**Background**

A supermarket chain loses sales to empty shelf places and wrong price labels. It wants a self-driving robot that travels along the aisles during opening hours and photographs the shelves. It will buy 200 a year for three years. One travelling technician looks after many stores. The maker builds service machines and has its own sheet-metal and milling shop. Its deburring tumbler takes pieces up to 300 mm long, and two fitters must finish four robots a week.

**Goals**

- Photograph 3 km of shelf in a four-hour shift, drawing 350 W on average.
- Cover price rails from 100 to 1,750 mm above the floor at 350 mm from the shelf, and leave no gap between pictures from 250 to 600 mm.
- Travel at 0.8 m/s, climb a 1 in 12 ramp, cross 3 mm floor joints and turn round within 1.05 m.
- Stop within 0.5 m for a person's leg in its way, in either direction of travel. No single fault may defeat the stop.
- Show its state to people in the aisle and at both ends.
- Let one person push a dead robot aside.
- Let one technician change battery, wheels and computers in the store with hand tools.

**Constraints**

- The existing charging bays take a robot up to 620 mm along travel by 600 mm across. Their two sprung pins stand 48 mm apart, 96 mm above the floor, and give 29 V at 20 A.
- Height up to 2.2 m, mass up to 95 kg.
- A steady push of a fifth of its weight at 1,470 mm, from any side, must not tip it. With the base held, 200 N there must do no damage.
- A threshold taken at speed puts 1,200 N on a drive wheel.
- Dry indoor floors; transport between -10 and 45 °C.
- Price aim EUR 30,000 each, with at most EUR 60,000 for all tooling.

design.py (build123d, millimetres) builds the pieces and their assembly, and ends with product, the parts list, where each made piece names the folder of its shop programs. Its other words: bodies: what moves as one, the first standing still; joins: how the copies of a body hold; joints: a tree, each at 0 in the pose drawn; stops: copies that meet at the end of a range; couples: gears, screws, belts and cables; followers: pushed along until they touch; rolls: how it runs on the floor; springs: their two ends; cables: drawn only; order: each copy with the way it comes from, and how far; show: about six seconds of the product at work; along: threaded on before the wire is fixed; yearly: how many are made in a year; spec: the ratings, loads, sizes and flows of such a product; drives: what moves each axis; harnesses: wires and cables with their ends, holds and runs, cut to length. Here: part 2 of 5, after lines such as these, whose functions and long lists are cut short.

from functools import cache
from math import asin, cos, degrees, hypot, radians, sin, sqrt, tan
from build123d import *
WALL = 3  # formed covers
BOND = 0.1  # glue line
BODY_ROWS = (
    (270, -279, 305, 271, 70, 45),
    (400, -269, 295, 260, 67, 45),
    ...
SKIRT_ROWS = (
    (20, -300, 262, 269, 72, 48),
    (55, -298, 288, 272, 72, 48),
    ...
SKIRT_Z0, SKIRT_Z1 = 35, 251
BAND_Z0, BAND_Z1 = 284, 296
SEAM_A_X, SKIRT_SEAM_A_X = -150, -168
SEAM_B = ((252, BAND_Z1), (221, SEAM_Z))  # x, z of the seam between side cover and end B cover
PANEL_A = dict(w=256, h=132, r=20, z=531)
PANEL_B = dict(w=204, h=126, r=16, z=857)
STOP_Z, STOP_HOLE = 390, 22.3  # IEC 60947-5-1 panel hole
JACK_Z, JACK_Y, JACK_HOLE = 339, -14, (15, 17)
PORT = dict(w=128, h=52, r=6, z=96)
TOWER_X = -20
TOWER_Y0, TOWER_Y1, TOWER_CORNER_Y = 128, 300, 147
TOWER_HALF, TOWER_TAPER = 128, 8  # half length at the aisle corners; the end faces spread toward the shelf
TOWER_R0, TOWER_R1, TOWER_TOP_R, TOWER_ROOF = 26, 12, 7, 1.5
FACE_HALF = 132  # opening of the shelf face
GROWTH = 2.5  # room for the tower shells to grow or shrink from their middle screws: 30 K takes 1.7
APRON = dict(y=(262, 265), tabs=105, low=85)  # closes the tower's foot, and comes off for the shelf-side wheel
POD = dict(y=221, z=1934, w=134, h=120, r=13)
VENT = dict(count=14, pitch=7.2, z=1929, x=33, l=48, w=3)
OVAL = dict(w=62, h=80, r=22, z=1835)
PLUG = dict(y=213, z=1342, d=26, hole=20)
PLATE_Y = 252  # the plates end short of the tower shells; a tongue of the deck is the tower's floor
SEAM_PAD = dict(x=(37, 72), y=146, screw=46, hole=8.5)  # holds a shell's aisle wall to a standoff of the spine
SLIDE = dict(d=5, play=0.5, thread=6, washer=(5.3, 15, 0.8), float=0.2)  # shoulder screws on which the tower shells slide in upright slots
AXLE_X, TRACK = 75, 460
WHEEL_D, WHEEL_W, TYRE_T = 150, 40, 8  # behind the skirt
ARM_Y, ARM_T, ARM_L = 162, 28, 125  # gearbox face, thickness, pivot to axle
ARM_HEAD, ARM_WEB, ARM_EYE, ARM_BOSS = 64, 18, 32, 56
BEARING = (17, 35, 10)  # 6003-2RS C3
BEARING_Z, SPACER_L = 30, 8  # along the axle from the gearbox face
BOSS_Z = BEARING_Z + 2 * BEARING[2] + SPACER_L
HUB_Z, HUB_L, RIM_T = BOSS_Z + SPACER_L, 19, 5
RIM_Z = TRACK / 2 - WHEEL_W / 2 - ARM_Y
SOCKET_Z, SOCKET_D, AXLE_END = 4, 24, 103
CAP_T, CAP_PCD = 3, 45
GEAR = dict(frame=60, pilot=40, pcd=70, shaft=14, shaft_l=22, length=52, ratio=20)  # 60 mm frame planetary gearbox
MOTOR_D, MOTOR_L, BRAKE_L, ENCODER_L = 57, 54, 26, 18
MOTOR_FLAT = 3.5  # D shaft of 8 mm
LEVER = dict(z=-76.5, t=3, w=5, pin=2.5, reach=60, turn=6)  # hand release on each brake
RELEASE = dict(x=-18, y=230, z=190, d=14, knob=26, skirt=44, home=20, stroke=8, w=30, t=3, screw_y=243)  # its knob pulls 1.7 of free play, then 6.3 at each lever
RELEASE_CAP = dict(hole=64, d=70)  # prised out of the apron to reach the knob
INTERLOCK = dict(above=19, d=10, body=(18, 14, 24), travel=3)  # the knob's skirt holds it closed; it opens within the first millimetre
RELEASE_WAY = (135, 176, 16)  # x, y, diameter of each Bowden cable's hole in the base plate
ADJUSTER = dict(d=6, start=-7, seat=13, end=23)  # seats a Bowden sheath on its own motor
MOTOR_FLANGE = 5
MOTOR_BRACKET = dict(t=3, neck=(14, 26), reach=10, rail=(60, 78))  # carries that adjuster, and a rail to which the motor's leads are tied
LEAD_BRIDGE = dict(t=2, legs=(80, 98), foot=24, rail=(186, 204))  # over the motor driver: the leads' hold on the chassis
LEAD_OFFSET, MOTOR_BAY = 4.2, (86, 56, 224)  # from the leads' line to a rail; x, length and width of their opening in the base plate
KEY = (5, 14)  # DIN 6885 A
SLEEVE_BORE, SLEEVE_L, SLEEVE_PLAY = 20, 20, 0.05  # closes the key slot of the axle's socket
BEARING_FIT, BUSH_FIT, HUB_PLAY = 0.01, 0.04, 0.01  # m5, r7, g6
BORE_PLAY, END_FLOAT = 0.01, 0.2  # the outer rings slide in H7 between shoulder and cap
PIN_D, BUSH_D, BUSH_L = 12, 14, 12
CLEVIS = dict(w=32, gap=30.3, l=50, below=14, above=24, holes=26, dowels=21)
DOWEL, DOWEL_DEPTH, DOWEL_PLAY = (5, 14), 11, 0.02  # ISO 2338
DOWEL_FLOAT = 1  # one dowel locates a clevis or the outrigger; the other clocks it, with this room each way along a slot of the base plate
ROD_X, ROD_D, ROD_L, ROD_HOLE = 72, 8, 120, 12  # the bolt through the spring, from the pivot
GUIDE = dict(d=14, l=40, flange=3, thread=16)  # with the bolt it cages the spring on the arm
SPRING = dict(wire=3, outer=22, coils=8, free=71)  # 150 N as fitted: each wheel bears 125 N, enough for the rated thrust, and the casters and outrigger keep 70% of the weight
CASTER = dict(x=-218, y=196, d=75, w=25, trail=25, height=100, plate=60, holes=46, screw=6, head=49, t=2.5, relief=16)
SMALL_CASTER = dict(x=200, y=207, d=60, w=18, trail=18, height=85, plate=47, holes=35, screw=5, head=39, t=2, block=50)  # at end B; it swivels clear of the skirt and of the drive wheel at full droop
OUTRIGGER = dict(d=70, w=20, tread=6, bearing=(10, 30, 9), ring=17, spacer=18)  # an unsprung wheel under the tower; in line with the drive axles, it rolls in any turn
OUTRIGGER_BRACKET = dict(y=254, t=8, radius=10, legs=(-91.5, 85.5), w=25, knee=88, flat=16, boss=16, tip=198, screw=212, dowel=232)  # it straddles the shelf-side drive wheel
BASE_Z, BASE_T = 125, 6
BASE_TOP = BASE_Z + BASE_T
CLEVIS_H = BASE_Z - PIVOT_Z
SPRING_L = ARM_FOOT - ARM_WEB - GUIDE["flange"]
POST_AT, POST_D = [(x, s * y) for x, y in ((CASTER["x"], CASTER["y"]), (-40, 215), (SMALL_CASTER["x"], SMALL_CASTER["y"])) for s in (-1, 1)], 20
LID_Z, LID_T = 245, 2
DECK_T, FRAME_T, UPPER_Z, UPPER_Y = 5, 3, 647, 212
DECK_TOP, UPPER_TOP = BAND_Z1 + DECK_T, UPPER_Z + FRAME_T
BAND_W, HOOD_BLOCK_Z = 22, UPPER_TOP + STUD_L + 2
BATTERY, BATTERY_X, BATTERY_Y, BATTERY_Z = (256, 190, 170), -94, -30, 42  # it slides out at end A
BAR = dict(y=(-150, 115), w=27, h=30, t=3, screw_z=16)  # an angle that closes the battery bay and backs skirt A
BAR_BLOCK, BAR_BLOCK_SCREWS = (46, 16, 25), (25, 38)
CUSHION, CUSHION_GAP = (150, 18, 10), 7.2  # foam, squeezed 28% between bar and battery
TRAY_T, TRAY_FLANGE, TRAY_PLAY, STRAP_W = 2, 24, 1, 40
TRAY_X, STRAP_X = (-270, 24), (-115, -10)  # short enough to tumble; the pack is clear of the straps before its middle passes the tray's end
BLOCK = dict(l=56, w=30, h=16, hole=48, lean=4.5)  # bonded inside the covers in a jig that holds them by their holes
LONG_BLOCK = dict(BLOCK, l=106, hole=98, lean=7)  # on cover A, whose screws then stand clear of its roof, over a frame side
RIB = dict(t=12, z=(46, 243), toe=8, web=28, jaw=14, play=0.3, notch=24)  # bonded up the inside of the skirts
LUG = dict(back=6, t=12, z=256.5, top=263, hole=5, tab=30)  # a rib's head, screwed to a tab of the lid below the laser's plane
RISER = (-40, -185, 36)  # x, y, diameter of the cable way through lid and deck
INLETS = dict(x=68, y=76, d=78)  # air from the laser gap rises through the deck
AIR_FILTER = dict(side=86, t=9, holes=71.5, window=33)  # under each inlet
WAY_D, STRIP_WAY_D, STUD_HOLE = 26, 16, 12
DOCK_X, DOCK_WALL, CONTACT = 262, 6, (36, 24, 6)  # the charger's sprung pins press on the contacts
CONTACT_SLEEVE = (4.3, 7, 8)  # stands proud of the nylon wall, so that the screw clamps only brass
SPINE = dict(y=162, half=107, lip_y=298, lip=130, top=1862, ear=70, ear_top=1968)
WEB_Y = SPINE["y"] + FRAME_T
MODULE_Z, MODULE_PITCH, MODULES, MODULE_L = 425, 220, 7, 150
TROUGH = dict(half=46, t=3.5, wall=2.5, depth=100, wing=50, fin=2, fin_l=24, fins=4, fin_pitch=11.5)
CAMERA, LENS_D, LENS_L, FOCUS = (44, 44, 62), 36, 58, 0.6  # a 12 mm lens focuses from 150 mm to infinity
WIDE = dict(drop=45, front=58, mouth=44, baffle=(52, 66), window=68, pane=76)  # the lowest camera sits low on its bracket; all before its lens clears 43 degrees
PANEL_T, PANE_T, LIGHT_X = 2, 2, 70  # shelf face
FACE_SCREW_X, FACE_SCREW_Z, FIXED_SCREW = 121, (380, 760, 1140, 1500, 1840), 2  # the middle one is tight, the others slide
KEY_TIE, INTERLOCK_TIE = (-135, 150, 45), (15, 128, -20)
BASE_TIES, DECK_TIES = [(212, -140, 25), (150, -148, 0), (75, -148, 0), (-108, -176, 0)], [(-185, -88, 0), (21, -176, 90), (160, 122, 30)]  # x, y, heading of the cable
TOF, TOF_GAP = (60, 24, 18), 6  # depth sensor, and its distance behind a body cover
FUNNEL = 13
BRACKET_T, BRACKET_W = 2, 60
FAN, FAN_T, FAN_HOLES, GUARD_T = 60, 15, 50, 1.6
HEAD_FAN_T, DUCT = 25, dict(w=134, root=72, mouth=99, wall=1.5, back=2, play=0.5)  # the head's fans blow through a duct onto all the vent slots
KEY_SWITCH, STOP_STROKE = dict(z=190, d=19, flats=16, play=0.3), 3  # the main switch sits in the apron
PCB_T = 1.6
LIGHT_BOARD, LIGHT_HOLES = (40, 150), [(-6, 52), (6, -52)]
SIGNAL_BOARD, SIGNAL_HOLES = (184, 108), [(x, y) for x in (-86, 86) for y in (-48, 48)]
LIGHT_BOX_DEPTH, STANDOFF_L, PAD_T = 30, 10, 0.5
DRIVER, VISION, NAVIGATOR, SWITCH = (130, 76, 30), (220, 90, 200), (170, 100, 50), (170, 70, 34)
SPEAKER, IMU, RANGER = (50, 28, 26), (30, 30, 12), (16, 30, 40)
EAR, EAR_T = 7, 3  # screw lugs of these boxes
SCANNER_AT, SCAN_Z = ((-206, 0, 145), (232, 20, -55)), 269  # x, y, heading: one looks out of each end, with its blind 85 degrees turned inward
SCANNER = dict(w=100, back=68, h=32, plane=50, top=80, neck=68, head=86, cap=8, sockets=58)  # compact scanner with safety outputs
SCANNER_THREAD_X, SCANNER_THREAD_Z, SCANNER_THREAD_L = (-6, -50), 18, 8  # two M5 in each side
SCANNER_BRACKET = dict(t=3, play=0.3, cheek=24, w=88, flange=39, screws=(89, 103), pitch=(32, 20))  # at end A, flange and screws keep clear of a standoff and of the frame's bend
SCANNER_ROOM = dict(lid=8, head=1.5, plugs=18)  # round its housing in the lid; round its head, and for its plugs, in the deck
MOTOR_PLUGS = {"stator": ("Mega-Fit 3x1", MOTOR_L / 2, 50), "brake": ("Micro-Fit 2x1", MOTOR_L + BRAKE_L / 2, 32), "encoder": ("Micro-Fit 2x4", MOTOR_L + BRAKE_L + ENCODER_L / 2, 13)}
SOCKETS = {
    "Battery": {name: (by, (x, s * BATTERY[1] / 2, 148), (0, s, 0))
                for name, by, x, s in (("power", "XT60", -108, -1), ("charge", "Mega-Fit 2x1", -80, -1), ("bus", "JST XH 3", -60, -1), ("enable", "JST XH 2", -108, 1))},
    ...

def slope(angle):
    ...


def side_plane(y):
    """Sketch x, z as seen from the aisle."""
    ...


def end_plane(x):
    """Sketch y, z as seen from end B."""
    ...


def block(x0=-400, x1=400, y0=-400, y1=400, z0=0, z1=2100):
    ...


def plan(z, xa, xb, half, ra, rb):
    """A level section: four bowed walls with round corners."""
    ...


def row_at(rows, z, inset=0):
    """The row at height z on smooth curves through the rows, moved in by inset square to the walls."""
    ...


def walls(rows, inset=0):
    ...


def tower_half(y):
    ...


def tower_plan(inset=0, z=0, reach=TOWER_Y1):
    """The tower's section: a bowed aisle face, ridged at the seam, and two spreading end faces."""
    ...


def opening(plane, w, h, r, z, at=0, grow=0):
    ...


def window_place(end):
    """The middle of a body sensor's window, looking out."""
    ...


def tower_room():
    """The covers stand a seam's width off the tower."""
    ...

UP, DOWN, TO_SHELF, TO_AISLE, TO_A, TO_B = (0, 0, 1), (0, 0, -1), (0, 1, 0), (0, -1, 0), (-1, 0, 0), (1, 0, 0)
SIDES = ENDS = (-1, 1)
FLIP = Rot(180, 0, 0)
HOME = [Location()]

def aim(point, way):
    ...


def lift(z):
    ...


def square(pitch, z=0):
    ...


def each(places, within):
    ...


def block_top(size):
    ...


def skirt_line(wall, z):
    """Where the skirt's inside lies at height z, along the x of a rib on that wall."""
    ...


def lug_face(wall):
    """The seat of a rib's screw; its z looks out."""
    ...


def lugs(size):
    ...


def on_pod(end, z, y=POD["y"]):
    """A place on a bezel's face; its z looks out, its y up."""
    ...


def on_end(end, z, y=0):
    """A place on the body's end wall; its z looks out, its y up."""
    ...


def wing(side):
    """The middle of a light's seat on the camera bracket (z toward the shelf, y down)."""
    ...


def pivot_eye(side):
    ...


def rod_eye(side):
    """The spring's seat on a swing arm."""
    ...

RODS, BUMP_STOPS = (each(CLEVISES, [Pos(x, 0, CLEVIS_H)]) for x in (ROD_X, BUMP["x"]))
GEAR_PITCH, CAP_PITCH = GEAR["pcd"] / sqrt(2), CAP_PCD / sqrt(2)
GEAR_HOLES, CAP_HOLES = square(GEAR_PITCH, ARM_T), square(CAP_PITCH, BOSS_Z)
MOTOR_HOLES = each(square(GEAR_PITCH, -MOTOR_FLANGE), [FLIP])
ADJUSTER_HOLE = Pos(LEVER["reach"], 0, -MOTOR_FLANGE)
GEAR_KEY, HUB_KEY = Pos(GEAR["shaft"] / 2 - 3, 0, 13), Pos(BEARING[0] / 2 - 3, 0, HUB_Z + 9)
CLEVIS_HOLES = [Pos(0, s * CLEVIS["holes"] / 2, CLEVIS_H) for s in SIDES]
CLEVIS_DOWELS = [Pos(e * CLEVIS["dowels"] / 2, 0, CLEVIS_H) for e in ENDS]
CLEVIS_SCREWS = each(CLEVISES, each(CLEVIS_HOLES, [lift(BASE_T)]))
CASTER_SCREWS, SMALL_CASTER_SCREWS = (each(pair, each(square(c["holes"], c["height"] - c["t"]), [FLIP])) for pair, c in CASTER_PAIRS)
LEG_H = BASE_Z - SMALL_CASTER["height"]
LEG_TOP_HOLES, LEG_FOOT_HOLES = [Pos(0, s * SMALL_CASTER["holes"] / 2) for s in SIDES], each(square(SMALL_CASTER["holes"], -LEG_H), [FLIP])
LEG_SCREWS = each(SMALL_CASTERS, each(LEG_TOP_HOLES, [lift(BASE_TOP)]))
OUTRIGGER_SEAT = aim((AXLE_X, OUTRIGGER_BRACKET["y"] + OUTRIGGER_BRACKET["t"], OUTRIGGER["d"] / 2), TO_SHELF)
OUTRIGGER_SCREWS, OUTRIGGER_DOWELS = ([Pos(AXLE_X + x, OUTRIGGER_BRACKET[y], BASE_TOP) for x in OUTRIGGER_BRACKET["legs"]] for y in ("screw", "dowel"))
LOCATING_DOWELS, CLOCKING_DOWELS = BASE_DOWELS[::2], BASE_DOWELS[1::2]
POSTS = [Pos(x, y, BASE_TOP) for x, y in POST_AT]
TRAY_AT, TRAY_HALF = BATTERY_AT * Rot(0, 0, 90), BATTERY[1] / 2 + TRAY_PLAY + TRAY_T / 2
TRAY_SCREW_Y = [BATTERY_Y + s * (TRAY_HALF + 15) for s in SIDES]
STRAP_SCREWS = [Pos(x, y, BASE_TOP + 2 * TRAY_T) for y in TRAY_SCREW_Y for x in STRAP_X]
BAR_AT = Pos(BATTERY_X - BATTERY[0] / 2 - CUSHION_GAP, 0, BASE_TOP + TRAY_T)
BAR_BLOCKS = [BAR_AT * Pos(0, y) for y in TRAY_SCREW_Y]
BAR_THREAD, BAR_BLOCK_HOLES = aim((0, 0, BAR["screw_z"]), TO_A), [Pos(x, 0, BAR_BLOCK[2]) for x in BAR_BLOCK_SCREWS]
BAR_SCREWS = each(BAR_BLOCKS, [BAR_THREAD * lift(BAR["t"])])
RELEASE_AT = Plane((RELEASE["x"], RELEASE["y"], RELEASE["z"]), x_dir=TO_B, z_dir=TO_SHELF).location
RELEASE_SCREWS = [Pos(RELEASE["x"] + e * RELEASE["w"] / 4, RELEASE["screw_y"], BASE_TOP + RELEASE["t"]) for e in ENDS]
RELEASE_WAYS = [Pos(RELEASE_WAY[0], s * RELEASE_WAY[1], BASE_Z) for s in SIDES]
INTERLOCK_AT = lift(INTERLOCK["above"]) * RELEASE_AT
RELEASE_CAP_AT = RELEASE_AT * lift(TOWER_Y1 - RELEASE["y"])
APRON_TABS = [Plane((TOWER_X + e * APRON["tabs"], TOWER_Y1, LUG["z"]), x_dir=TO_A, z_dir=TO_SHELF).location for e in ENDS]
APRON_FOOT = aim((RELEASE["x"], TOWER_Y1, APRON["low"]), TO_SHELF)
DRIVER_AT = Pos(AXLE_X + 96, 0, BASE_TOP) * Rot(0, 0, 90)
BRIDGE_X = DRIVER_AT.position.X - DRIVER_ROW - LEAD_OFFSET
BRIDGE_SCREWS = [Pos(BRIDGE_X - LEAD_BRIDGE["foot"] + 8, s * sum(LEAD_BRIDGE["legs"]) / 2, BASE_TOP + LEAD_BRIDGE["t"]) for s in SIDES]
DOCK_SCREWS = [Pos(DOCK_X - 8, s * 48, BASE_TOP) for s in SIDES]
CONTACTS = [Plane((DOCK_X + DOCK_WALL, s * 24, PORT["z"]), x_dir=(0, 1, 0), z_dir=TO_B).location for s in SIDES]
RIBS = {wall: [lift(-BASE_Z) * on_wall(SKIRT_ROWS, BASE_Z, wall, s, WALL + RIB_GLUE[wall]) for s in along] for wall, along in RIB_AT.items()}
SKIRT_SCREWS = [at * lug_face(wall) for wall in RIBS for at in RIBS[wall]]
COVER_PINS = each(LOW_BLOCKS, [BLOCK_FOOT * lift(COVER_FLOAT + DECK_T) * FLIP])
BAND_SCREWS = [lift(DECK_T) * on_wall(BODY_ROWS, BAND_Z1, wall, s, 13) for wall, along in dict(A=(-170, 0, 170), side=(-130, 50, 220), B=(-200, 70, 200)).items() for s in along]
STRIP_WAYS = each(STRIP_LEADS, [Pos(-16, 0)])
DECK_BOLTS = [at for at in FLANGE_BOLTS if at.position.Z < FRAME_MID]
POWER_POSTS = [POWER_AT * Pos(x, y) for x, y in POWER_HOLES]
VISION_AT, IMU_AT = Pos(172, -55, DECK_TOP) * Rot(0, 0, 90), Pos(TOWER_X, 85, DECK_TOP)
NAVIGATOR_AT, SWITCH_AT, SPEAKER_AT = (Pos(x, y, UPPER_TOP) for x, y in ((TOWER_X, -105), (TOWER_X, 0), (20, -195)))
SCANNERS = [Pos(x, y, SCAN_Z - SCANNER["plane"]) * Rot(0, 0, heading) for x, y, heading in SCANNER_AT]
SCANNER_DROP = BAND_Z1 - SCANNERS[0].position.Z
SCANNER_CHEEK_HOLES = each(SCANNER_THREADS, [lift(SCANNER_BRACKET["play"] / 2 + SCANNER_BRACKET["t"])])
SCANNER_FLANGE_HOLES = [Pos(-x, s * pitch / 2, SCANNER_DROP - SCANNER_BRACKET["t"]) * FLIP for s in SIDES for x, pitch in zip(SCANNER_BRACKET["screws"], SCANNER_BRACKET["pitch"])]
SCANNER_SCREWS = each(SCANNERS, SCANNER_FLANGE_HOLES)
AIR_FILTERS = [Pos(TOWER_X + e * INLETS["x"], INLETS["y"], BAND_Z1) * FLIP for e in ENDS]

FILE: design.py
AIR_FILTER_SCREWS = each(AIR_FILTERS, square(AIR_FILTER["holes"], EAR_T))
DRIVER_SCREWS = each([DRIVER_AT], lugs(DRIVER))
DECK_UNIT_SCREWS = SCANNER_SCREWS + each([VISION_AT], lugs(VISION)) + each([IMU_AT], lugs(IMU))
BRACKET_X = {-1: -183, 1: 223}  # the upright of each body sensor's bracket
BODY_BRACKET_SCREWS = [Pos(BRACKET_X[e] - e * 16, s * 18, UPPER_TOP + BRACKET_T) for e in ENDS for s in SIDES]
UPPER_UNIT_SCREWS = each([NAVIGATOR_AT], lugs(NAVIGATOR)) + each([SWITCH_AT], lugs(SWITCH)) + each([SPEAKER_AT], lugs(SPEAKER)) + BODY_BRACKET_SCREWS
FANS = [Pos(160, s * 90, UPPER_TOP) * Rot(0, 0, 90 - 90 * s) for s in SIDES]
GUARDS = each(FANS, [lift(FAN_T)])
FAN_SCREWS = each(GUARDS, square(FAN_HOLES, GUARD_T))
SIGNAL_BOARDS = [on_end(e, panel["z"]) * lift(-LIGHT_BOX_DEPTH - PCB_T) for e, panel in zip(ENDS, (PANEL_A, PANEL_B))]
SIGNAL_SCREWS = each(SIGNAL_BOARDS, [Pos(x, y) * FLIP for x, y in SIGNAL_HOLES])
STOP_AT, JACK_AT = on_end(-1, STOP_Z), on_end(-1, JACK_Z, JACK_Y)

# The tower
MODULE_AT = [Plane((TOWER_X, WEB_Y, MODULE_Z + k * MODULE_PITCH), x_dir=TO_B, z_dir=TO_SHELF).location for k in range(MODULES)]
CAMERA_SEATS = [lift(-WIDE["drop"]) * MODULE_AT[0], *MODULE_AT[1:]]
CAMERAS = [at * lift(TROUGH["t"]) * Rot(0, 0, 180 * (k < 2)) for k, at in enumerate(CAMERA_SEATS)]  # the two lowest are plugged from above
LENSES = each(CAMERAS, [lift(CAMERA[2])])
CAMERA_HOLES = [Pos(e * 12, e * 12) * FLIP for e in ENDS]
CAMERA_SEAT_HOLES = each([Location(), Pos(0, WIDE["drop"])], CAMERA_HOLES)
MODULE_HOLES = [Pos(e * 33, s * 55, TROUGH["t"]) for e in ENDS for s in SIDES]
LIGHTS = each(MODULE_AT, [wing(s) * lift(PAD_T) for s in SIDES])
LIGHT_SCREWS = each(LIGHTS, [Pos(x, y, PCB_T) for x, y in LIGHT_HOLES])
HEAD_WINDOWS = {-1: [(1954.5, 62, 62, 16)], 1: [(1960, 66, 88, 44), (1903, 46, 68, 32)]}  # z, width at top and foot, height
SENSORS = [window_place(e) * lift(-WALL - TOF_GAP - TOF[2]) for e in ENDS] + [on_pod(e, w[0]) * lift(-FUNNEL - 2 - TOF[2]) for e in ENDS for w in HEAD_WINDOWS[e]]
SENSOR_SCREWS = each(SENSORS, [Pos(e * 22, 0, -BRACKET_T) * FLIP for e in ENDS])
HEAD_BRACKET_SCREWS = [aim((TOWER_X + e * (SPINE["half"] + BRACKET_T), POD["y"] + s * 18, SPINE["top"] - 25), (e, 0, 0)) for e in ENDS for s in SIDES]
AISLE_EYE = side_plane(TOWER_Y0 - 7).location * Pos(TOWER_X, OVAL["z"] - 10) * Rot(40, 0, 0)
EYES = [on_pod(-1, 1916, 268), on_pod(1, 1895, 268), AISLE_EYE]
RANGERS = [Plane((TOWER_X - SPINE["half"] + FRAME_T + RANGER[0] / 2, 250, z), x_dir=TO_B, z_dir=TO_SHELF).location for z in (535, SPINE["top"] - 20)]
RANGER_SCREWS = each(RANGERS, [aim((-RANGER[0] / 2 - FRAME_T, s * 9, 22), TO_A) for s in SIDES])
TOWER_BLOCKS = [Pos(TOWER_X, 0, z) * Rot(0, 90 - 90 * e, 0) for e in ENDS for z in FACE_SCREW_Z]
TOWER_BLOCK_HOLE = Plane((FACE_SCREW_X, SPINE["lip_y"] - FRAME_T, 0), x_dir=UP, z_dir=TO_SHELF).location
FIXED_BLOCKS = TOWER_BLOCKS[FIXED_SCREW::len(FACE_SCREW_Z)]
FACE_SCREWS = each(FIXED_BLOCKS, [TOWER_BLOCK_HOLE * lift(FRAME_T + PANEL_T)])
FACE_SLIDES = [at * TOWER_BLOCK_HOLE * lift(FRAME_T + PANEL_T) for at in TOWER_BLOCKS if at not in FIXED_BLOCKS]
ON_WASHER = lift(SLIDE["washer"][2] + SLIDE["float"])
KEY_SWITCH_AT = Plane((TOWER_X - LIGHT_X, SPINE["lip_y"] + PANEL_T, KEY_SWITCH["z"]), x_dir=TO_B, z_dir=TO_SHELF).location
ON_WEB = side_plane(WEB_Y).location * Pos(TOWER_X, 0)
BETWEEN_MODULES = [at.position.Z - MODULE_PITCH / 2 for at in MODULE_AT[1:]]
CABLE_WINDOWS = [ON_WEB * Pos(0, z) for z in BETWEEN_MODULES + [OVAL["z"] + 20]]
LEAD_WINDOWS = [ON_WEB * Pos(e * 75, MODULE_Z - 45) for e in ENDS]
SEAM_PADS = [Pos(TOWER_X, 0, z) * Rot(0, 90 - 90 * e, 0) for e in ENDS for z in BETWEEN_MODULES[2:] + [OVAL["z"] + 20]]
SEAM_PAD_HOLE = Plane((SEAM_PAD["screw"], SEAM_PAD["y"], 0), x_dir=UP, z_dir=TO_SHELF).location
SEAM_SLIDES = each(SEAM_PADS, [SEAM_PAD_HOLE * lift(WEB_Y - SEAM_PAD["y"])])
HEAD_FANS = [Plane((TOWER_X + e * VENT["x"], WEB_Y, VENT["z"]), x_dir=TO_A, z_dir=TO_SHELF).location for e in ENDS]
HEAD_FAN_SCREWS = each(HEAD_FANS, square(FAN_HOLES, HEAD_FAN_T))
DUCT_SCREWS = [ON_WEB * Pos(0, VENT["z"] + s * FAN_HOLES / 2, FRAME_T + DUCT["back"]) for s in SIDES]
PLUGS = [aim((TOWER_X + e * tower_half(PLUG["y"]), PLUG["y"], PLUG["z"]), (e, -slope(TOWER_TAPER), 0)) for e in ENDS]


# ================================================================ features that many pieces share
ON_FLOOR, HANGING = (Align.CENTER, Align.CENTER, Align.MIN), (Align.CENTER, Align.CENTER, Align.MAX)
CLINCH = {4: (5.4, 7.9, 2), 5: (6.4, 8.7, 2), 6: (8.7, 11, 4)}  # self-clinching nuts: hole, body, height
CLEAR = {3: 3.4, 4: 4.5, 5: 5.5, 6: 6.6, 8: 9, 10: 11}  # ISO 273, medium


def drill(places, d, depth):
    with Locations(*places):
        Cylinder(d / 2, depth, align=HANGING, mode=Mode.SUBTRACT)


def turned(*points):
    """A piece turned about z from its half section (radius, z)."""
    with BuildPart() as p:
        with BuildSketch(Plane.XZ):
            with BuildLine():
                Polyline(*points, close=True)
            make_face()
        revolve(axis=Axis.Z)
    return p.part


def ring(bore, outside, length):
    return turned((bore / 2, 0), (outside / 2, 0), (outside / 2, length), (bore / 2, length))


def lead_in(place, d, size=0.5):
    with Locations(place):
        Cone(d / 2, d / 2 + size, size, align=HANGING, mode=Mode.SUBTRACT)


def bent(plane, points, t, radius=None):
    """The section of a sheet bent along its middle line; the inside radius is one thickness unless given."""
    line = [Vector(p) for p in points]
    ways = [(b - a).normalized() for a, b in zip(line, line[1:])]
    corners = [(p, Vector(-(a + b).Y, (a + b).X) * (t / 2 / (1 + a.dot(b))), a.cross(b).Z) for p, a, b in zip(line, ways[:1] + ways, ways + ways[-1:])]
    with BuildSketch(plane) as s:
        with BuildLine():
            Polyline([p - n for p, n, _ in corners] + [p + n for p, n, _ in corners[::-1]], close=True)
        make_face()
        for p, n, turn in corners[1:-1]:
            for side in SIDES:
                fillet(s.vertices().sort_by_distance(p + n * side)[0], (radius or t) + t * (side * turn < 0))
    return s.sketch


def plate_outline(rows, z, inset, reach=PLATE_Y):
    with BuildSketch(Plane.XY.offset(z)) as s:
        add(plan(0, *row_at(rows, z, inset)[1:]))
        with Locations((0, reach + 50)):
            Rectangle(800, 100, mode=Mode.SUBTRACT)
    return s.sketch


def tie_slots(ties, width):
    with BuildSketch() as s:
        with Locations(*[Pos(x, y) * Rot(0, 0, heading) * Pos(0, side * (3 + width / 2)) for x, y, heading in ties for side in SIDES]):
            SlotOverall(width + 4.5, width)
    return s.sketch


def slide_slots(places, grow=0):
    with BuildSketch() as s:
        SlotCenterToCenter(2 * GROWTH, SLIDE["d"] + SLIDE["play"] + 2 * grow)
    return [at * s.face() for at in places]


def key_shape(place, depth):
    with BuildPart() as p:
        with BuildSketch(Plane.YZ.offset(place.position.X)):
            with Locations((0, place.position.Z)):
                SlotOverall(KEY[1], KEY[0], rotation=90)
        extrude(amount=depth)
    return p.part


# ================================================================ drive
def arm_outline():
    """The aisle-side arm: a square head, and a web along its foot to the pivot's eye."""
    half = ARM_HEAD / 2
    with BuildSketch() as s:
        Polygon((-ARM_L, -half), (half, -half), (half, half), (-half, half), (-half, ARM_WEB - half), (-ARM_L, ARM_WEB - half), align=None)
        fillet([v for v in s.vertices() if v.X > 0 or v.Y > 0], 6)
        with Locations(pivot_eye(-1)):
            Circle(ARM_EYE / 2)
        fillet([s.vertices().sort_by_distance(corner)[0] for corner in ((-half, ARM_WEB - half, 0), (ARM_EYE / 2 - ARM_L, -half, 0))], 10)
    return s.sketch


def make_swing_arm():
    eye = pivot_eye(-1)
    with BuildPart() as p:
        extrude(arm_outline(), ARM_T)
        Cylinder(ARM_BOSS / 2, BOSS_Z, align=ON_FLOOR)
        drill([lift(BOSS_Z)], BEARING[1] - 4, BOSS_Z)
        for place, d, depth in ((lift(BOSS_Z), BEARING[1] + BORE_PLAY, BOSS_Z - BEARING_Z + END_FLOAT), (FLIP, GEAR["pilot"], 4), (eye * lift(ARM_T), BUSH_D, ARM_T)):
            drill([place], d, depth)
            lead_in(place, d)
        lead_in(eye * FLIP, BUSH_D)
        drill(GEAR_HOLES, CLEAR[5], ARM_T)
        drill(CAP_HOLES, 4, 10)
        drill(CAP_HOLES, 3.3, 13)
        drill([rod_eye(-1)], ROD_HOLE, ARM_WEB)
    return p.part


def make_shelf_swing_arm():
    return mirror(make_swing_arm(), Plane.XZ)


def make_clevis():
    with BuildPart() as p:
        with BuildSketch(Plane.YZ):
            with Locations((0, (CLEVIS_H - CLEVIS["below"]) / 2)):
                Rectangle(CLEVIS["l"], CLEVIS_H + CLEVIS["below"])
            RectangleRounded(CLEVIS["gap"], 2 * CLEVIS["above"], 6.5, mode=Mode.SUBTRACT)
        extrude(amount=CLEVIS["w"] / 2, both=True)
        drill([aim((0, CLEVIS["l"] / 2, 0), TO_SHELF)], PIN_D, CLEVIS["l"])
        lead_in(aim((0, CLEVIS["l"] / 2, 0), TO_SHELF), PIN_D)
        drill(CLEVIS_HOLES, 8, 17)
        drill(CLEVIS_HOLES, 6.8, 21)
        drill(CLEVIS_DOWELS, DOWEL[0], DOWEL_DEPTH)
    return p.part


PIN_GROOVE = (9, CLEVIS["l"] / 2 + 0.1, 1.15)  # DIN 6799: diameter, from the middle, width
PIN_L, PIN_PLAY = CLEVIS["l"] + 8, 0.04


def make_pivot_pin():
    r, (d, z, w), end = (PIN_D - PIN_PLAY) / 2, PIN_GROOVE, PIN_L / 2
    half = [(r, z), (d / 2, z), (d / 2, z + w), (r, z + w), (r, end - 0.8), (r - 0.8, end), (0, end)]
    return turned(*[(a, -b) for a, b in half[::-1]], *half)


def make_spring_guide():
    r, rim, seat, end = GUIDE["d"] / 2, SPRING["outer"] / 2, -GUIDE["flange"], -GUIDE["l"]
    with BuildPart() as p:
        add(turned((0, 0), (rim - 0.5, 0), (rim, -0.5), (rim, seat), (r, seat), (r, end + 1), (r - 1, end), (0, end)))
        drill(HOME, ROD_D, GUIDE["thread"])
        drill([lift(end) * FLIP], CLEAR[ROD_D], GUIDE["l"] - GUIDE["thread"])
    return p.part


SOCKET_DEPTH = GEAR["shaft_l"] - SOCKET_Z + 1
THREAD_Z = HUB_Z + HUB_L - 1
HUB_SEAT, BEARING_SEAT, SLEEVE_SEAT = (BEARING[0] - HUB_PLAY) / 2, (BEARING[0] + BEARING_FIT) / 2, (SLEEVE_BORE - SLEEVE_PLAY) / 2  # radii
AXLE_TIP = [(5, AXLE_END), (6, AXLE_END - 1), (6, THREAD_Z), (HUB_SEAT - 0.5, THREAD_Z)]
AXLE_SEATS = [(HUB_SEAT, THREAD_Z - 0.5), (HUB_SEAT, BOSS_Z + 2), (BEARING_SEAT, BOSS_Z + 1), (BEARING_SEAT, BEARING_Z)]
AXLE_COLLAR = [(SOCKET_D / 2 - 1.5, BEARING_Z), (SOCKET_D / 2, BEARING_Z - 1.5)]
AXLE_SOCKET = [(SOCKET_D / 2, SOCKET_Z + SLEEVE_L), (SLEEVE_SEAT, SOCKET_Z + SLEEVE_L), (SLEEVE_SEAT, SOCKET_Z + 0.5), (SLEEVE_SEAT - 0.5, SOCKET_Z)]


def make_axle():
    with BuildPart() as p:
        add(turned((0, AXLE_END), *AXLE_TIP, *AXLE_SEATS, *AXLE_COLLAR, *AXLE_SOCKET, (0, SOCKET_Z)))
        drill([lift(SOCKET_Z) * FLIP], GEAR["shaft"], SOCKET_DEPTH)
        lead_in(lift(SOCKET_Z) * FLIP, GEAR["shaft"])
        for place in (HUB_KEY, GEAR_KEY * lift(1), GEAR_KEY * lift(-6)):
            add(key_shape(place, 10), mode=Mode.SUBTRACT)
    return p.part


def make_key_sleeve():
    return ring(SLEEVE_BORE, SOCKET_D, SLEEVE_L - 0.5)


KEYWAY_TO = BEARING[0] / 2 + 2.3  # DIN 6885


def make_wheel_hub():
    rim, face, r = WHEEL_D / 2 - TYRE_T, RIM_Z + WHEEL_W, BEARING[0] / 2
    with BuildPart() as p:
        add(turned((r, HUB_Z + 0.5), (r + 0.5, HUB_Z), (rim - RIM_T, HUB_Z), (rim - RIM_T, RIM_Z), (rim, RIM_Z), (rim, face),
                   (rim - RIM_T, face), (rim - RIM_T, HUB_Z + HUB_L), (r, HUB_Z + HUB_L)))
        with Locations((KEYWAY_TO / 2, 0, HUB_Z)):
            Box(KEYWAY_TO, KEY[0], HUB_L, align=ON_FLOOR, mode=Mode.SUBTRACT)
    return p.part


def tread(d, t, w, z, edge):
    with BuildPart() as p:
        with Locations(lift(z)):
            add(ring(d - 2 * t, d, w))
        fillet(p.edges().filter_by(GeomType.CIRCLE).group_by(SortBy.RADIUS)[-1], edge)
    return p.part


def make_tyre():
    return tread(WHEEL_D, TYRE_T, WHEEL_W, RIM_Z, 5)


def make_inner_spacer():
    return ring(BEARING[0] + 0.2, 22, SPACER_L)


def make_bearing_cap():
    with BuildPart() as p:
        add(ring(BEARING[1] - 5, ARM_BOSS, CAP_T))
        drill(square(CAP_PITCH, CAP_T), CLEAR[4], CAP_T)
    return p.part


def make_spring():
    return ring(SPRING["outer"] - 2 * SPRING["wire"], SPRING["outer"], SPRING_L)

def make_gearbox():
    with BuildPart() as p:
        with BuildSketch():
            RectangleRounded(GEAR["frame"], GEAR["frame"], 5)
        extrude(amount=-12)
        with BuildSketch(Plane.XY.offset(-GEAR["length"])):
            RectangleRounded(GEAR["frame"], GEAR["frame"], 5)
        extrude(amount=8)
        Cylinder(GEAR["frame"] / 2 - 1, GEAR["length"], align=HANGING)
        Cylinder(GEAR["pilot"] / 2 - 0.02, 3, align=ON_FLOOR)
        drill([lift(3)], GEAR["shaft"] + 0.1, GEAR["length"] + 3)
        drill([lift(-14)], 46, 28)
        drill(square(GEAR_PITCH), 5, 12)
        drill(each([lift(-GEAR["length"])], MOTOR_HOLES), 4, 13)
    return p.part


def make_gearbox_output():
    r = GEAR["shaft"] / 2 - 0.01
    with BuildPart() as p:
        add(turned((0, -27), (22, -27), (22, -14.1), (r, -14.1), (r, GEAR["shaft_l"] - 0.5), (r - 0.5, GEAR["shaft_l"]), (0, GEAR["shaft_l"])))
        add(key_shape(GEAR_KEY, KEY[0]), mode=Mode.SUBTRACT)
    return p.part


def make_gearbox_input():
    with BuildPart() as p:
        add(turned((0, 0.5), (7, 0.5), (7, 10.1), (10, 10.1), (10, 18), (5, 18), (5, 24.8), (0, 24.8)))
        add(make_motor_rotor(), mode=Mode.SUBTRACT)
    return p.part


def motor_can(d, z, length, socket):
    """A section of the motor's case with its socket on top."""
    with BuildPart() as p:
        with Locations(lift(z)):
            Cylinder(d / 2, length, align=HANGING)
        with Locations((0, MOTOR_D / 2 - 4, z - length / 2)):
            Box(socket, 16, 11)
    return p.part


def make_motor_stator():
    with BuildPart() as p:
        add(motor_can(MOTOR_D, 0, MOTOR_L, 23))
        with BuildSketch():
            RectangleRounded(GEAR["frame"], GEAR["frame"], 5)
        extrude(amount=-MOTOR_FLANGE)
        drill(MOTOR_HOLES, CLEAR[4], MOTOR_FLANGE)
        drill(HOME, 8.1, MOTOR_L)
        drill([lift(-8)], 29, MOTOR_L - 16)
    return p.part


def make_motor_rotor():
    tail = -MOTOR_L - BRAKE_L - 8
    with BuildPart() as p:
        add(turned((0, 15), (4, 15), (4, -8.1), (14, -8.1), (14, 8.1 - MOTOR_L), (4, 8.1 - MOTOR_L), (4, -MOTOR_L - 4), (20, -MOTOR_L - 4), (20, -MOTOR_L - 8), (4, -MOTOR_L - 8), (4, tail), (0, tail)))
        with Locations((MOTOR_FLAT + 1, 0)):
            Box(2, 8, 15, align=ON_FLOOR, mode=Mode.SUBTRACT)
    return p.part


def make_motor_brake():
    with BuildPart() as p:
        add(motor_can(MOTOR_D - 3, -MOTOR_L, BRAKE_L, 11))
        drill([lift(-MOTOR_L)], 9, BRAKE_L)
        drill([lift(-MOTOR_L - 3.8)], 42, 4.4)
        drill([aim((0, s * MOTOR_D / 2, LEVER["z"]), (0, s, 0)) for s in SIDES], LEVER["pin"] + 0.1, 6.1)
    return p.part


def make_brake_lever():
    """A yoke round the brake: drawn toward the gearbox by the nipple of its wire, it lifts the armature off the disc."""
    r, w = MOTOR_D / 2, LEVER["w"]
    with BuildPart() as p:
        with BuildSketch():
            Circle(r + w)
            with Locations((LEVER["reach"] / 2, 0)):
                SlotCenterToCenter(LEVER["reach"], 2 * w)
            Circle(r, mode=Mode.SUBTRACT)
            with Locations((-w / 2 - r, 0)):
                Rectangle(2 * r, 3 * r, mode=Mode.SUBTRACT)
            with Locations((LEVER["reach"], 0)):
                Circle(1, mode=Mode.SUBTRACT)
        extrude(amount=LEVER["t"] / 2, both=True)
        with Locations(*[aim((0, s * (r + 1), 0), (0, s, 0)) for s in SIDES]):
            Cylinder(LEVER["pin"] / 2, 7, align=HANGING)
    return p.part


def make_motor_bracket():
    """The aisle side's, under two of the motor's screws: an arm for the brake cable's adjuster, and a rail folded back over the sockets."""
    t, (x0, x1), (y0, y1), half = MOTOR_BRACKET["t"], MOTOR_BRACKET["neck"], MOTOR_BRACKET["rail"], ARM_HEAD / 2
    z, x, tail = -MOTOR_FLANGE - t / 2, LEAD_OFFSET + t / 2, -MOTOR_PLUGS["encoder"][1] - MOTOR_BRACKET["reach"]
    with BuildPart() as p:
        with BuildSketch(Plane.XY.offset(-MOTOR_FLANGE)) as s:
            tip, w = LEVER["reach"] + MOTOR_BRACKET["reach"], MOTOR_BRACKET["reach"]
            Polygon((x0, -half), (half, -half), (tip, -w), (tip, w), (x1, half + 3), (x1, y1), (x0, y1), align=None)
            fillet([v for v in s.vertices() if v.X >= half], 5)
            Circle(MOTOR_D / 2 + 0.5, mode=Mode.SUBTRACT)
        extrude(amount=-t)
        extrude(bent(side_plane(y0), [(x1, z), (x, z), (x, tail)], t), y1 - y0, dir=TO_SHELF)
        with BuildSketch(end_plane(LEAD_OFFSET)):
            add(tie_slots([((y0 + y1) / 2, -along, 0) for _, along, _ in MOTOR_PLUGS.values()], t))
        extrude(amount=t, mode=Mode.SUBTRACT)
        drill(each(MOTOR_HOLES[2:], [lift(t)]), CLEAR[4], t)
        drill([ADJUSTER_HOLE], ADJUSTER["d"], t)
    return p.part


def make_shelf_motor_bracket():
    return mirror(make_motor_bracket(), Plane.YZ)


def make_motor_encoder():
    with BuildPart() as p:
        add(motor_can(MOTOR_D - 12, -MOTOR_L - BRAKE_L, ENCODER_L, 20))
        drill([lift(-MOTOR_L - BRAKE_L)], 9, 10)
    return p.part


def make_pivot_bush():
    r = (BUSH_D + BUSH_FIT) / 2
    return turned((PIN_D / 2, 1), (10, 1), (10, 0), (r, 0), (r, 1 - BUSH_L), (PIN_D / 2, 1 - BUSH_L))


def caster_plate(c):
    top, race = c["height"], c["head"] / 2 - 3.5
    with BuildPart() as p:
        with BuildSketch(Plane.XY.offset(top)):
            RectangleRounded(c["plate"], c["plate"], 6)
        extrude(amount=-c["t"])
        add(turned((0, top), (race, top), (race, top - 8), (5, top - 8), (5, top - 16.2), (9, top - 16.2), (9, top - 18), (0, top - 18)))
        drill(square(c["holes"], top), CLEAR[c["screw"]], 3)
    return p.part


def caster_fork(c):
    top, axle, half, head = c["height"] - 8.1, (-c["trail"], c["d"] / 2), c["w"] / 2 + c["t"] - 0.5, c["head"] / 2
    with BuildPart() as p:
        with BuildSketch(side_plane(0)) as s:
            Polygon((7.5 - head, top - 4), (axle[0] - 10, axle[1] + 4), (axle[0] - 8, axle[1] - 9), (axle[0] + 7, axle[1] - 9), (head - 9.5, top - 18), (head - 9.5, top - 4), align=None)
            fillet(s.vertices().sort_by(Axis.Y)[:4], 6)
        extrude(amount=half + c["t"], both=True)
        Box(120, 2 * half, 2 * top, mode=Mode.SUBTRACT)
        add(turned((5.05, top), (head - 2.5, top), (head, top - 3), (head, top - 8), (5.05, top - 8)))
        with Locations(Pos(axle[0], 0, axle[1]) * Rot(90, 0, 0)):
            Cylinder(4, 2 * half)
            for way in (Location(), FLIP):
                add(way * turned((0, half), (7, half), (7, half + 4), (4, half + 6), (0, half + 6)))
    return p.part


def caster_wheel(c):
    r, w, hub = c["d"] / 2 - 6, c["w"] / 2, c["w"] / 2 + c["t"] - 0.7
    half = [(4.05, hub), (9, hub), (11, w - 1), (r - 4, w - 2), (r - 2, w), (r, w)]
    return turned(*half, *[(a, -b) for a, b in half[::-1]])


def caster_tread(c):
    return tread(c["d"], 6, c["w"], -c["w"] / 2, 5)


def make_caster_leg():
    with BuildPart() as p:
        Box(SMALL_CASTER["block"], SMALL_CASTER["block"], LEG_H, align=HANGING)
        for holes, thread, core in ((LEG_TOP_HOLES, 6, 5), (LEG_FOOT_HOLES, 5, 4.2)):
            drill(holes, thread, 12)
            drill(holes, core, 16)
        drill(HOME, CASTER["relief"], LEG_H)
    return p.part


def make_caster_block():
    h = BASE_Z - CASTER["height"]
    with BuildPart() as p:
        Box(CASTER["plate"], CASTER["plate"], h, align=HANGING)
        drill(square(CASTER["holes"]), CLEAR[6], h)
        drill(HOME, CASTER["relief"], h)  # room for the head of a post's screw
    return p.part


def make_outrigger_bracket():
    """A stirrup that passes under the drive's axle nut at full droop; its two feet are folded in under the base plate."""
    y, t, radius, legs, w, knee, flat, boss, tip, _, _ = OUTRIGGER_BRACKET.values()
    axle, top, foot = OUTRIGGER["d"] / 2, BASE_Z - t - 2 * radius, BASE_Z - t / 2
    inner = [[(x - e * w / 2, top), (x - e * w / 2, knee), (e * flat, axle + boss)] for e, x in zip(ENDS, legs)]
    outer = [[(x + e * w / 2, top), (x + e * w / 2, knee - boss), (e * (flat + boss / 2), axle - boss)] for e, x in zip(ENDS, legs)]
    with BuildPart() as p:
        with BuildSketch(Pos(AXLE_X, 0) * side_plane(y).location) as s:
            Polygon(*outer[0], *outer[1][::-1], *inner[1], *inner[0][::-1], align=None)
            fillet([v for v in s.vertices() if v.Y <= knee], radius)
        extrude(amount=-t)
        for x in legs:
            extrude(bent(end_plane(AXLE_X + x), [(y + t / 2, top), (y + t / 2, foot), (tip, foot)], t, radius), w / 2, both=True)
        drill([OUTRIGGER_SEAT], OUTRIGGER["bearing"][0], t)
        drill(OUTRIGGER_SCREWS, 8, BASE_T + t)
        drill(OUTRIGGER_DOWELS, DOWEL[0] - DOWEL_PLAY, BASE_T + t)
    return p.part


def make_outrigger_spacer():
    return ring(CLEAR[OUTRIGGER["bearing"][0]], OUTRIGGER["ring"], OUTRIGGER["spacer"])


def make_outrigger_wheel():
    """Its centre, with the outer ring of its bearing."""
    (_, outside, width), r, w = OUTRIGGER["bearing"], OUTRIGGER["d"] / 2 - OUTRIGGER["tread"], OUTRIGGER["w"] / 2
    half = [(OUTRIGGER["ring"] / 2 + 0.05, width / 2 - 0.5), (outside / 2 - 2, width / 2 - 0.5), (outside / 2, w), (r, w)]
    return turned(*half, *[(a, -b) for a, b in half[::-1]])


def make_outrigger_tread():
    return tread(OUTRIGGER["d"], OUTRIGGER["tread"], OUTRIGGER["w"], -OUTRIGGER["w"] / 2, 3)


# ================================================================ base
def base_blank():
    """The base plate without the dowels' seats."""
    with BuildPart() as p:
        extrude(plate_outline(SKIRT_ROWS, BASE_Z, 9), BASE_T, dir=UP)
        with BuildSketch(Plane.XY.offset(BASE_Z)):
            with Locations((BATTERY_X - BATTERY[0] / 2, BATTERY_Y)):
                RectangleRounded(2 * BATTERY[0], 2 * TRAY_HALF + 3 * TRAY_T + 1, 2)  # battery bay, open toward end A
            with Locations([(AXLE_X, s * (TRACK / 2 + WHEEL_W)) for s in SIDES]):
                RectangleRounded(140, 3 * WHEEL_W + 8, 5)  # wheel bays, open outward so that a wheel slides off its axle
            for ribs, depth in ((RIBS["side"] + RIBS["B"], RIB["web"] + RIB["play"]), (RIBS["A"], RIB["web"] + RIB["jaw"] + 3)):
                with Locations(*ribs):
                    RectangleRounded(2 * depth, RIB["notch"], 2)
            with Locations((MOTOR_BAY[0], 0)):
                RectangleRounded(*MOTOR_BAY[1:], 6)
            with Locations((DOCK_X - 12, 0)):
                RectangleRounded(20, 68, 8)  # charging leads
            add(tie_slots([*BASE_TIES, KEY_TIE, INTERLOCK_TIE], BASE_T))
        extrude(amount=BASE_T, mode=Mode.SUBTRACT)
        drill(POSTS + CLEVIS_SCREWS + OUTRIGGER_SCREWS + each(RODS, [FLIP]), CLEAR[8], BASE_T)
        drill(LEG_SCREWS, CLEAR[6], BASE_T)
        drill(DOCK_SCREWS, CLEAR[5], BASE_T)
        drill(each(RELEASE_WAYS, [FLIP]), RELEASE_WAY[2], BASE_T)
        drill(CASTER_SCREWS + STRAP_SCREWS + each(BAR_BLOCKS, BAR_BLOCK_HOLES) + each(BUMP_STOPS, [FLIP]), 6, 40)
        drill(DRIVER_SCREWS + RELEASE_SCREWS + BRIDGE_SCREWS, 4, 12)
    return p.part


def dowel_slots():
    with BuildSketch() as s:
        SlotCenterToCenter(2 * DOWEL_FLOAT, DOWEL[0] + DOWEL_PLAY)
    return [at * s.face() for at in CLOCKING_DOWELS]


def make_base_plate():
    with BuildPart() as p:
        add(base_blank())
        drill(LOCATING_DOWELS, DOWEL[0] + DOWEL_PLAY, BASE_T)
        extrude(dowel_slots(), -BASE_T, mode=Mode.SUBTRACT)
    return p.part


def hat(z_flange, z_web, ends, screws):
    a, b = TRAY_HALF, TRAY_HALF + TRAY_FLANGE
    with BuildPart() as p:
        extrude(bent(side_plane(max(ends)), [(-b, z_flange), (-a, z_flange), (-a, z_web), (a, z_web), (a, z_flange), (b, z_flange)], TRAY_T), max(ends) - min(ends), dir=TO_AISLE)
        drill([Pos(x - BATTERY_Y, y, z_flange + TRAY_T) for x in TRAY_SCREW_Y for y in screws], CLEAR[6], 2 * TRAY_T)
    return p.part


def make_battery_tray():
    screws = [*STRAP_X, *[BAR_AT.position.X + x for x in BAR_BLOCK_SCREWS]]
    return hat(BASE_TOP - BATTERY_Z + TRAY_T / 2, -TRAY_T / 2, [BATTERY_X - x for x in TRAY_X], [BATTERY_X - x for x in screws])


def make_battery_strap():
    return hat(BASE_TOP - BATTERY_Z + 1.5 * TRAY_T, BATTERY[2] + TRAY_PLAY + TRAY_T / 2, (-STRAP_W / 2, STRAP_W / 2), (0,))


def make_battery_bar():
    (x, _, z), t, (y0, y1) = BAR_AT.position, BAR["t"], BAR["y"]
    with BuildPart() as p:
        extrude(bent(side_plane(y0), [(x - BAR["w"], z + t / 2), (x - t / 2, z + t / 2), (x - t / 2, z + BAR["h"])], t), y1 - y0, dir=TO_SHELF)
        drill(BAR_SCREWS, CLEAR[6], t)
    return p.part


def make_bar_block():
    with BuildPart() as p:
        Box(*BAR_BLOCK, align=(Align.MIN, Align.CENTER, Align.MIN))
        drill(BAR_BLOCK_HOLES, CLEAR[6], BAR_BLOCK[2])
        drill([BAR_THREAD], 6, 15)
        drill([BAR_THREAD], 5, 18)
    return p.part


def make_release_bracket():
    """A Z: its upright carries knob and interlock, and its hanging leg backs the apron."""
    t = RELEASE["t"]
    y0, y1, z = RELEASE["y"] - t / 2, TOWER_Y1 - PANEL_T - t / 2, BASE_TOP + t / 2
    line = [(y0, INTERLOCK_AT.position.Z + INTERLOCK["d"] + t), (y0, z), (y1, z), (y1, APRON["low"] - 10)]
    with BuildPart() as p:
        extrude(bent(end_plane(RELEASE["x"]), line, t), RELEASE["w"] / 2, both=True)
        drill([RELEASE_AT], RELEASE["d"] + 0.3, t)
        drill([INTERLOCK_AT], INTERLOCK["d"] + 0.3, t)
        drill(RELEASE_SCREWS, CLEAR[4], t)
        drill([APRON_FOOT], 4, PANEL_T + t)
    return p.part


def make_lead_bridge():
    t, (inner, outer), (z0, z1) = LEAD_BRIDGE["t"], LEAD_BRIDGE["legs"], LEAD_BRIDGE["rail"]
    x, z = BRIDGE_X - t / 2, BASE_TOP + t / 2
    with BuildPart() as p:
        extrude(bent(side_plane(0), [(BRIDGE_X - LEAD_BRIDGE["foot"], z), (x, z), (x, z1)], t), outer, both=True)
        with BuildSketch(end_plane(BRIDGE_X)):
            with Locations((0, BASE_TOP)):
                RectangleRounded(2 * inner, 2 * (z0 - BASE_TOP), 8)
            add(tie_slots([(s * y, (z0 + z1) / 2, 90) for _, _, y in MOTOR_PLUGS.values() for s in SIDES], 3))
        extrude(amount=-LEAD_BRIDGE["foot"], mode=Mode.SUBTRACT)
        drill(BRIDGE_SCREWS, CLEAR[4], t)
    return p.part


def make_apron():
    t = PANEL_T
    a, b = ([(e * (tower_half(y) - t / 2), y) for y in (TOWER_Y1 - t / 2, rim)] for e, rim in zip(ENDS, APRON["y"]))
    with BuildPart() as p:
        extrude(bent(Plane((TOWER_X, 0, SKIRT_Z0)), a[::-1] + b, t, TOWER_R1 - t), BAND_Z0 - GROWTH - SKIRT_Z0, dir=UP)
        drill([*APRON_TABS, APRON_FOOT], CLEAR[5], t)
        drill([RELEASE_CAP_AT], RELEASE_CAP["hole"], t)
        extrude(KEY_SWITCH_AT * key_switch_section(KEY_SWITCH["play"]), -t, mode=Mode.SUBTRACT)
    return p.part


def make_battery_cushion():
    with BuildPart() as p:
        with BuildSketch():
            RectangleRounded(*CUSHION[:2], 1)
        extrude(amount=CUSHION[2])
    return p.part


def make_post():
    h = LID_Z - BASE_TOP
    with BuildPart() as p:
        Cylinder(POST_D / 2, h, align=ON_FLOOR)
        chamfer(p.edges().filter_by(GeomType.CIRCLE), 0.5)
        drill([lift(h), FLIP], 8, 18)
        drill([lift(h), FLIP], 6.8, 22)
    return p.part


def make_gap_spacer():
    return ring(9, 16, BAND_Z1 - LID_Z - LID_T)


def scanner_plan(grow=0):
    """The scanner's housing: round in front, square behind."""
    r = SCANNER["w"] / 2 + grow
    with BuildSketch() as s:
        Circle(r)
        Rectangle(SCANNER["back"] + grow, 2 * r, align=(Align.MAX, Align.CENTER))
        fillet(s.vertices().group_by(Axis.X)[0], 4 + grow)
    return s.sketch


def make_base_lid():
    """A tab is folded up from its edge for each skirt rib, and two from a tongue for the apron."""
    tabs = SKIRT_SCREWS + each(APRON_TABS, [lift(LUG["t"] - PANEL_T)])
    level, upright, root = LID_Z + LID_T / 2 - LUG["z"], -LUG["t"] - LID_T / 2, -LUG["t"] - 3 * LID_T
    with BuildPart() as tab:
        extrude(bent(Plane.YZ, [(level, root - 1), (level, upright), (LUG["top"] - LUG["z"], upright)], LID_T), LUG["tab"] / 2, both=True)
    with BuildPart() as p:
        extrude(plate_outline(SKIRT_ROWS, LID_Z, WALL + 1), LID_T, dir=UP)
        with BuildSketch(Plane((TOWER_X, PLATE_Y, LID_Z))):
            RectangleRounded(2 * FACE_HALF, 2 * (TOWER_Y1 - PANEL_T - 1 - PLATE_Y), 3)
        extrude(amount=LID_T)
        with Locations(*each(tabs, [lift(root)])):
            Box(LUG["tab"] + 2 * LID_T, 40, 40, align=ON_FLOOR, mode=Mode.SUBTRACT)
        with Locations(*tabs):
            add(tab.part)
        drill(tabs, CLINCH[4][0], LUG["t"] + LID_T)
        drill([Pos(x, y, LID_Z + LID_T) for x, y in POST_AT], CLEAR[8], LID_T)
        drill([Pos(*RISER[:2], LID_Z + LID_T)], RISER[2], LID_T)
        for at in SCANNERS:
            extrude(at * scanner_plan(SCANNER_ROOM["lid"]), SCANNER["h"], mode=Mode.SUBTRACT)
    return p.part


def make_dock_block():
    with BuildPart() as p:
        extrude(opening(end_plane(DOCK_X), **PORT, grow=-0.6), 60, dir=TO_B)
        add(walls(SKIRT_ROWS), mode=Mode.INTERSECT)
        extrude(opening(end_plane(DOCK_X + DOCK_WALL), **PORT, grow=-4.5), 45, taper=-2, mode=Mode.SUBTRACT)
        with Locations(*each(DOCK_SCREWS, [Pos(2, 0, -BASE_T)])):
            Box(18, 14, 16, align=HANGING)
        drill(each(DOCK_SCREWS, [lift(-BASE_T)]), 6, 12)
        drill(CONTACTS, CONTACT_SLEEVE[1] + 0.3, DOCK_WALL)
        with Locations(*each(CONTACTS, [Pos(0, s * (CONTACT[1] / 2 + 1.2)) for s in SIDES])):
            Box(CONTACT[0], 2, 2, align=ON_FLOOR)  # ribs keep the contacts from turning
    return p.part


def make_dock_contact():
    with BuildPart() as p:
        with BuildSketch():
            RectangleRounded(*CONTACT[:2], 3)
            Circle(2, mode=Mode.SUBTRACT)
        extrude(amount=CONTACT[2])
    return p.part


def bonded_block(size):
    with BuildPart() as p:
        with Locations((5 - size["l"] / 2, 0, 0)):
            Box(size["l"] + 10, size["w"], size["h"])
        split(bisect_by=Plane((0, 0, 0), z_dir=(1, 0, slope(size["lean"]))), keep=Keep.BOTTOM)
        drill([block_top(size)], 6, size["h"])  # clears an M5 screw or a pin, or takes an insert
        lead_in(FLIP * block_top(size), 6)
    return p.part


def make_cover_block():
    return bonded_block(BLOCK)


def make_long_cover_block():
    return bonded_block(LONG_BLOCK)


def rib_outline(wall):
    """It follows the skirt from its lower edge to the lid; its jaws take the edge of the base plate, or at end A of the battery bar."""
    low, high = (BAR_AT.position.Z, BAR_AT.position.Z + BAR["t"]) if wall == "A" else (BASE_Z, BASE_TOP)
    (z0, z1), lug, root, tip, low = RIB["z"], lug_face(wall).position.X, -RIB["web"], -RIB["web"] - RIB["jaw"], low - 2 * RIB["play"]
    skin = [(skirt_line(wall, z), z) for z in (z0 + (z1 - z0) * k / 16 for k in range(17))]
    with BuildSketch(Plane.XZ) as s:
        with BuildLine():
            for a, b, c in zip(skin[::2], skin[1::2], skin[2::2]):
                if abs(a[0] + c[0] - 2 * b[0]) > BOND:
                    ThreePointArc(a, b, c)
                else:
                    Line(a, c)
            Polyline(skin[-1], (lug, z1), (lug, LUG["top"]), (lug - LUG["t"], LUG["top"]), (lug - LUG["t"], z1), (tip, high + 14), (tip, high + 2), (tip + 3, high), (root, high),
                     (root, low), (tip + 3, low), (tip, low - 2), (tip, low - 14), (skin[0][0] - RIB["toe"], z0), skin[0])
        make_face()
    return s.sketch


def skirt_rib(wall):
    with BuildPart() as p:
        extrude(rib_outline(wall), RIB["t"] / 2, both=True)
        drill([lug_face(wall)], LUG["hole"], LUG["t"])
    return p.part


def make_skirt_rib_a():
    return skirt_rib("A")


def make_side_skirt_rib():
    return skirt_rib("side")


def make_skirt_rib_b():
    return skirt_rib("B")


# ================================================================ body
def band_ring(k, outer, inner, z):
    """One of the band's three lengths, from end A to end B; they part where the covers do."""
    with BuildSketch(Plane.XY.offset(z)) as s:
        add(plan(0, *row_at(BODY_ROWS, (BAND_Z0 + BAND_Z1) / 2, outer)[1:]))
        add(plan(0, *row_at(BODY_ROWS, (BAND_Z0 + BAND_Z1) / 2, inner)[1:]), mode=Mode.SUBTRACT)
        add(tower_room(), mode=Mode.SUBTRACT)
        with Locations((SEAM_A_X, -250), (SEAM_B[0][0], -250)):
            Rectangle(0.5, 80, mode=Mode.SUBTRACT)
    return s.sketch.faces().sort_by(Axis.X)[k]


def light_band(k):
    with BuildPart() as p:
        extrude(band_ring(k, 0, BAND_W, BAND_Z0), BAND_Z1 - BAND_Z0, dir=UP)
        drill(BAND_SCREWS, 4, DECK_TOP - BAND_Z0)
    return p.part


def make_light_band_a():
    return light_band(0)


def make_side_light_band():
    return light_band(1)


def make_light_band_b():
    return light_band(2)


def led_strip(k):
    with BuildPart() as p:
        extrude(band_ring(k, BAND_W, BAND_W + 2, BAND_Z0 + 1), 10, dir=UP)
    return p.part


DECK_WAYS = [RISER] + [(x, y, SCANNER["head"] + 2 * SCANNER_ROOM["head"]) for x, y, _ in SCANNER_AT] + [(at.position.X, at.position.Y, STRIP_WAY_D) for at in STRIP_WAYS]  # base harness, scanners, LED strips


def make_deck():
    with BuildPart() as p:
        extrude(tower_plan(WALL + 1, BAND_Z1), DECK_T, dir=UP)
        add(block(y0=PLATE_Y - 10, y1=SPINE["lip_y"] - 0.5), mode=Mode.INTERSECT)  # the tower's floor
        extrude(plate_outline(BODY_ROWS, BAND_Z1, WALL + 2), DECK_T, dir=UP)
        for x, y, d in DECK_WAYS + [(x, y, CLEAR[8]) for x, y in POST_AT]:
            drill([Pos(x, y, DECK_TOP)], d, DECK_T)
        with BuildSketch(Plane.XY.offset(BAND_Z1)):
            add(tie_slots(DECK_TIES, DECK_T))
            with Locations([(TOWER_X + e * INLETS["x"], INLETS["y"]) for e in ENDS]):
                Circle(INLETS["d"] / 2)
            a, b = (Vector(at[:2]) for _, at in SOCKETS["Laser scanner"].values())
            with Locations(*each(SCANNERS, [Pos((a + b) / 2) * lift(SCANNER_DROP - BAND_Z1)])):
                SlotCenterToCenter((a - b).length, SCANNER_ROOM["plugs"], rotation=90)
        extrude(amount=DECK_T, mode=Mode.SUBTRACT)
        drill(DECK_BOLTS, CLINCH[6][0], 10)
        drill(each(COVER_PINS, [FLIP]), DOWEL[0] - DOWEL_PLAY, DECK_T)
        drill(BAND_SCREWS, CLEAR[4], DECK_T)
        drill(DECK_UNIT_SCREWS + AIR_FILTER_SCREWS, 4, 20)
        drill(POWER_POSTS, 3, 20)
    return p.part

def make_scanner_bracket():
    """Hangs from the deck in the scanner's blind sector; two cheeks take its sides, under the laser's plane."""
    t, play, cheek = (SCANNER_BRACKET[size] for size in ("t", "play", "cheek"))
    x, y, tip = -SCANNER["back"] - play - t / 2, (SCANNER["w"] + play + t) / 2, max(SCANNER_THREAD_X) + cheek / 2
    z0, z1 = SCANNER_THREAD_Z - cheek / 2, SCANNER_DROP - t / 2
    with BuildPart() as p:
        extrude(bent(Plane.XY.offset(z0), [(tip, -y), (x, -y), (x, y), (tip, y)], t), cheek, dir=UP)
        fillet(p.edges().filter_by(Axis.Y).group_by(Axis.X)[-1], 2 * t)
        extrude(bent(side_plane(0), [(x, z0), (x, z1), (x - SCANNER_BRACKET["flange"], z1)], t), SCANNER_BRACKET["w"] / 2, both=True)
        drill(SCANNER_CHEEK_HOLES, CLEAR[5], t)
        drill(SCANNER_FLANGE_HOLES, CLEAR[4], t)
    return p.part
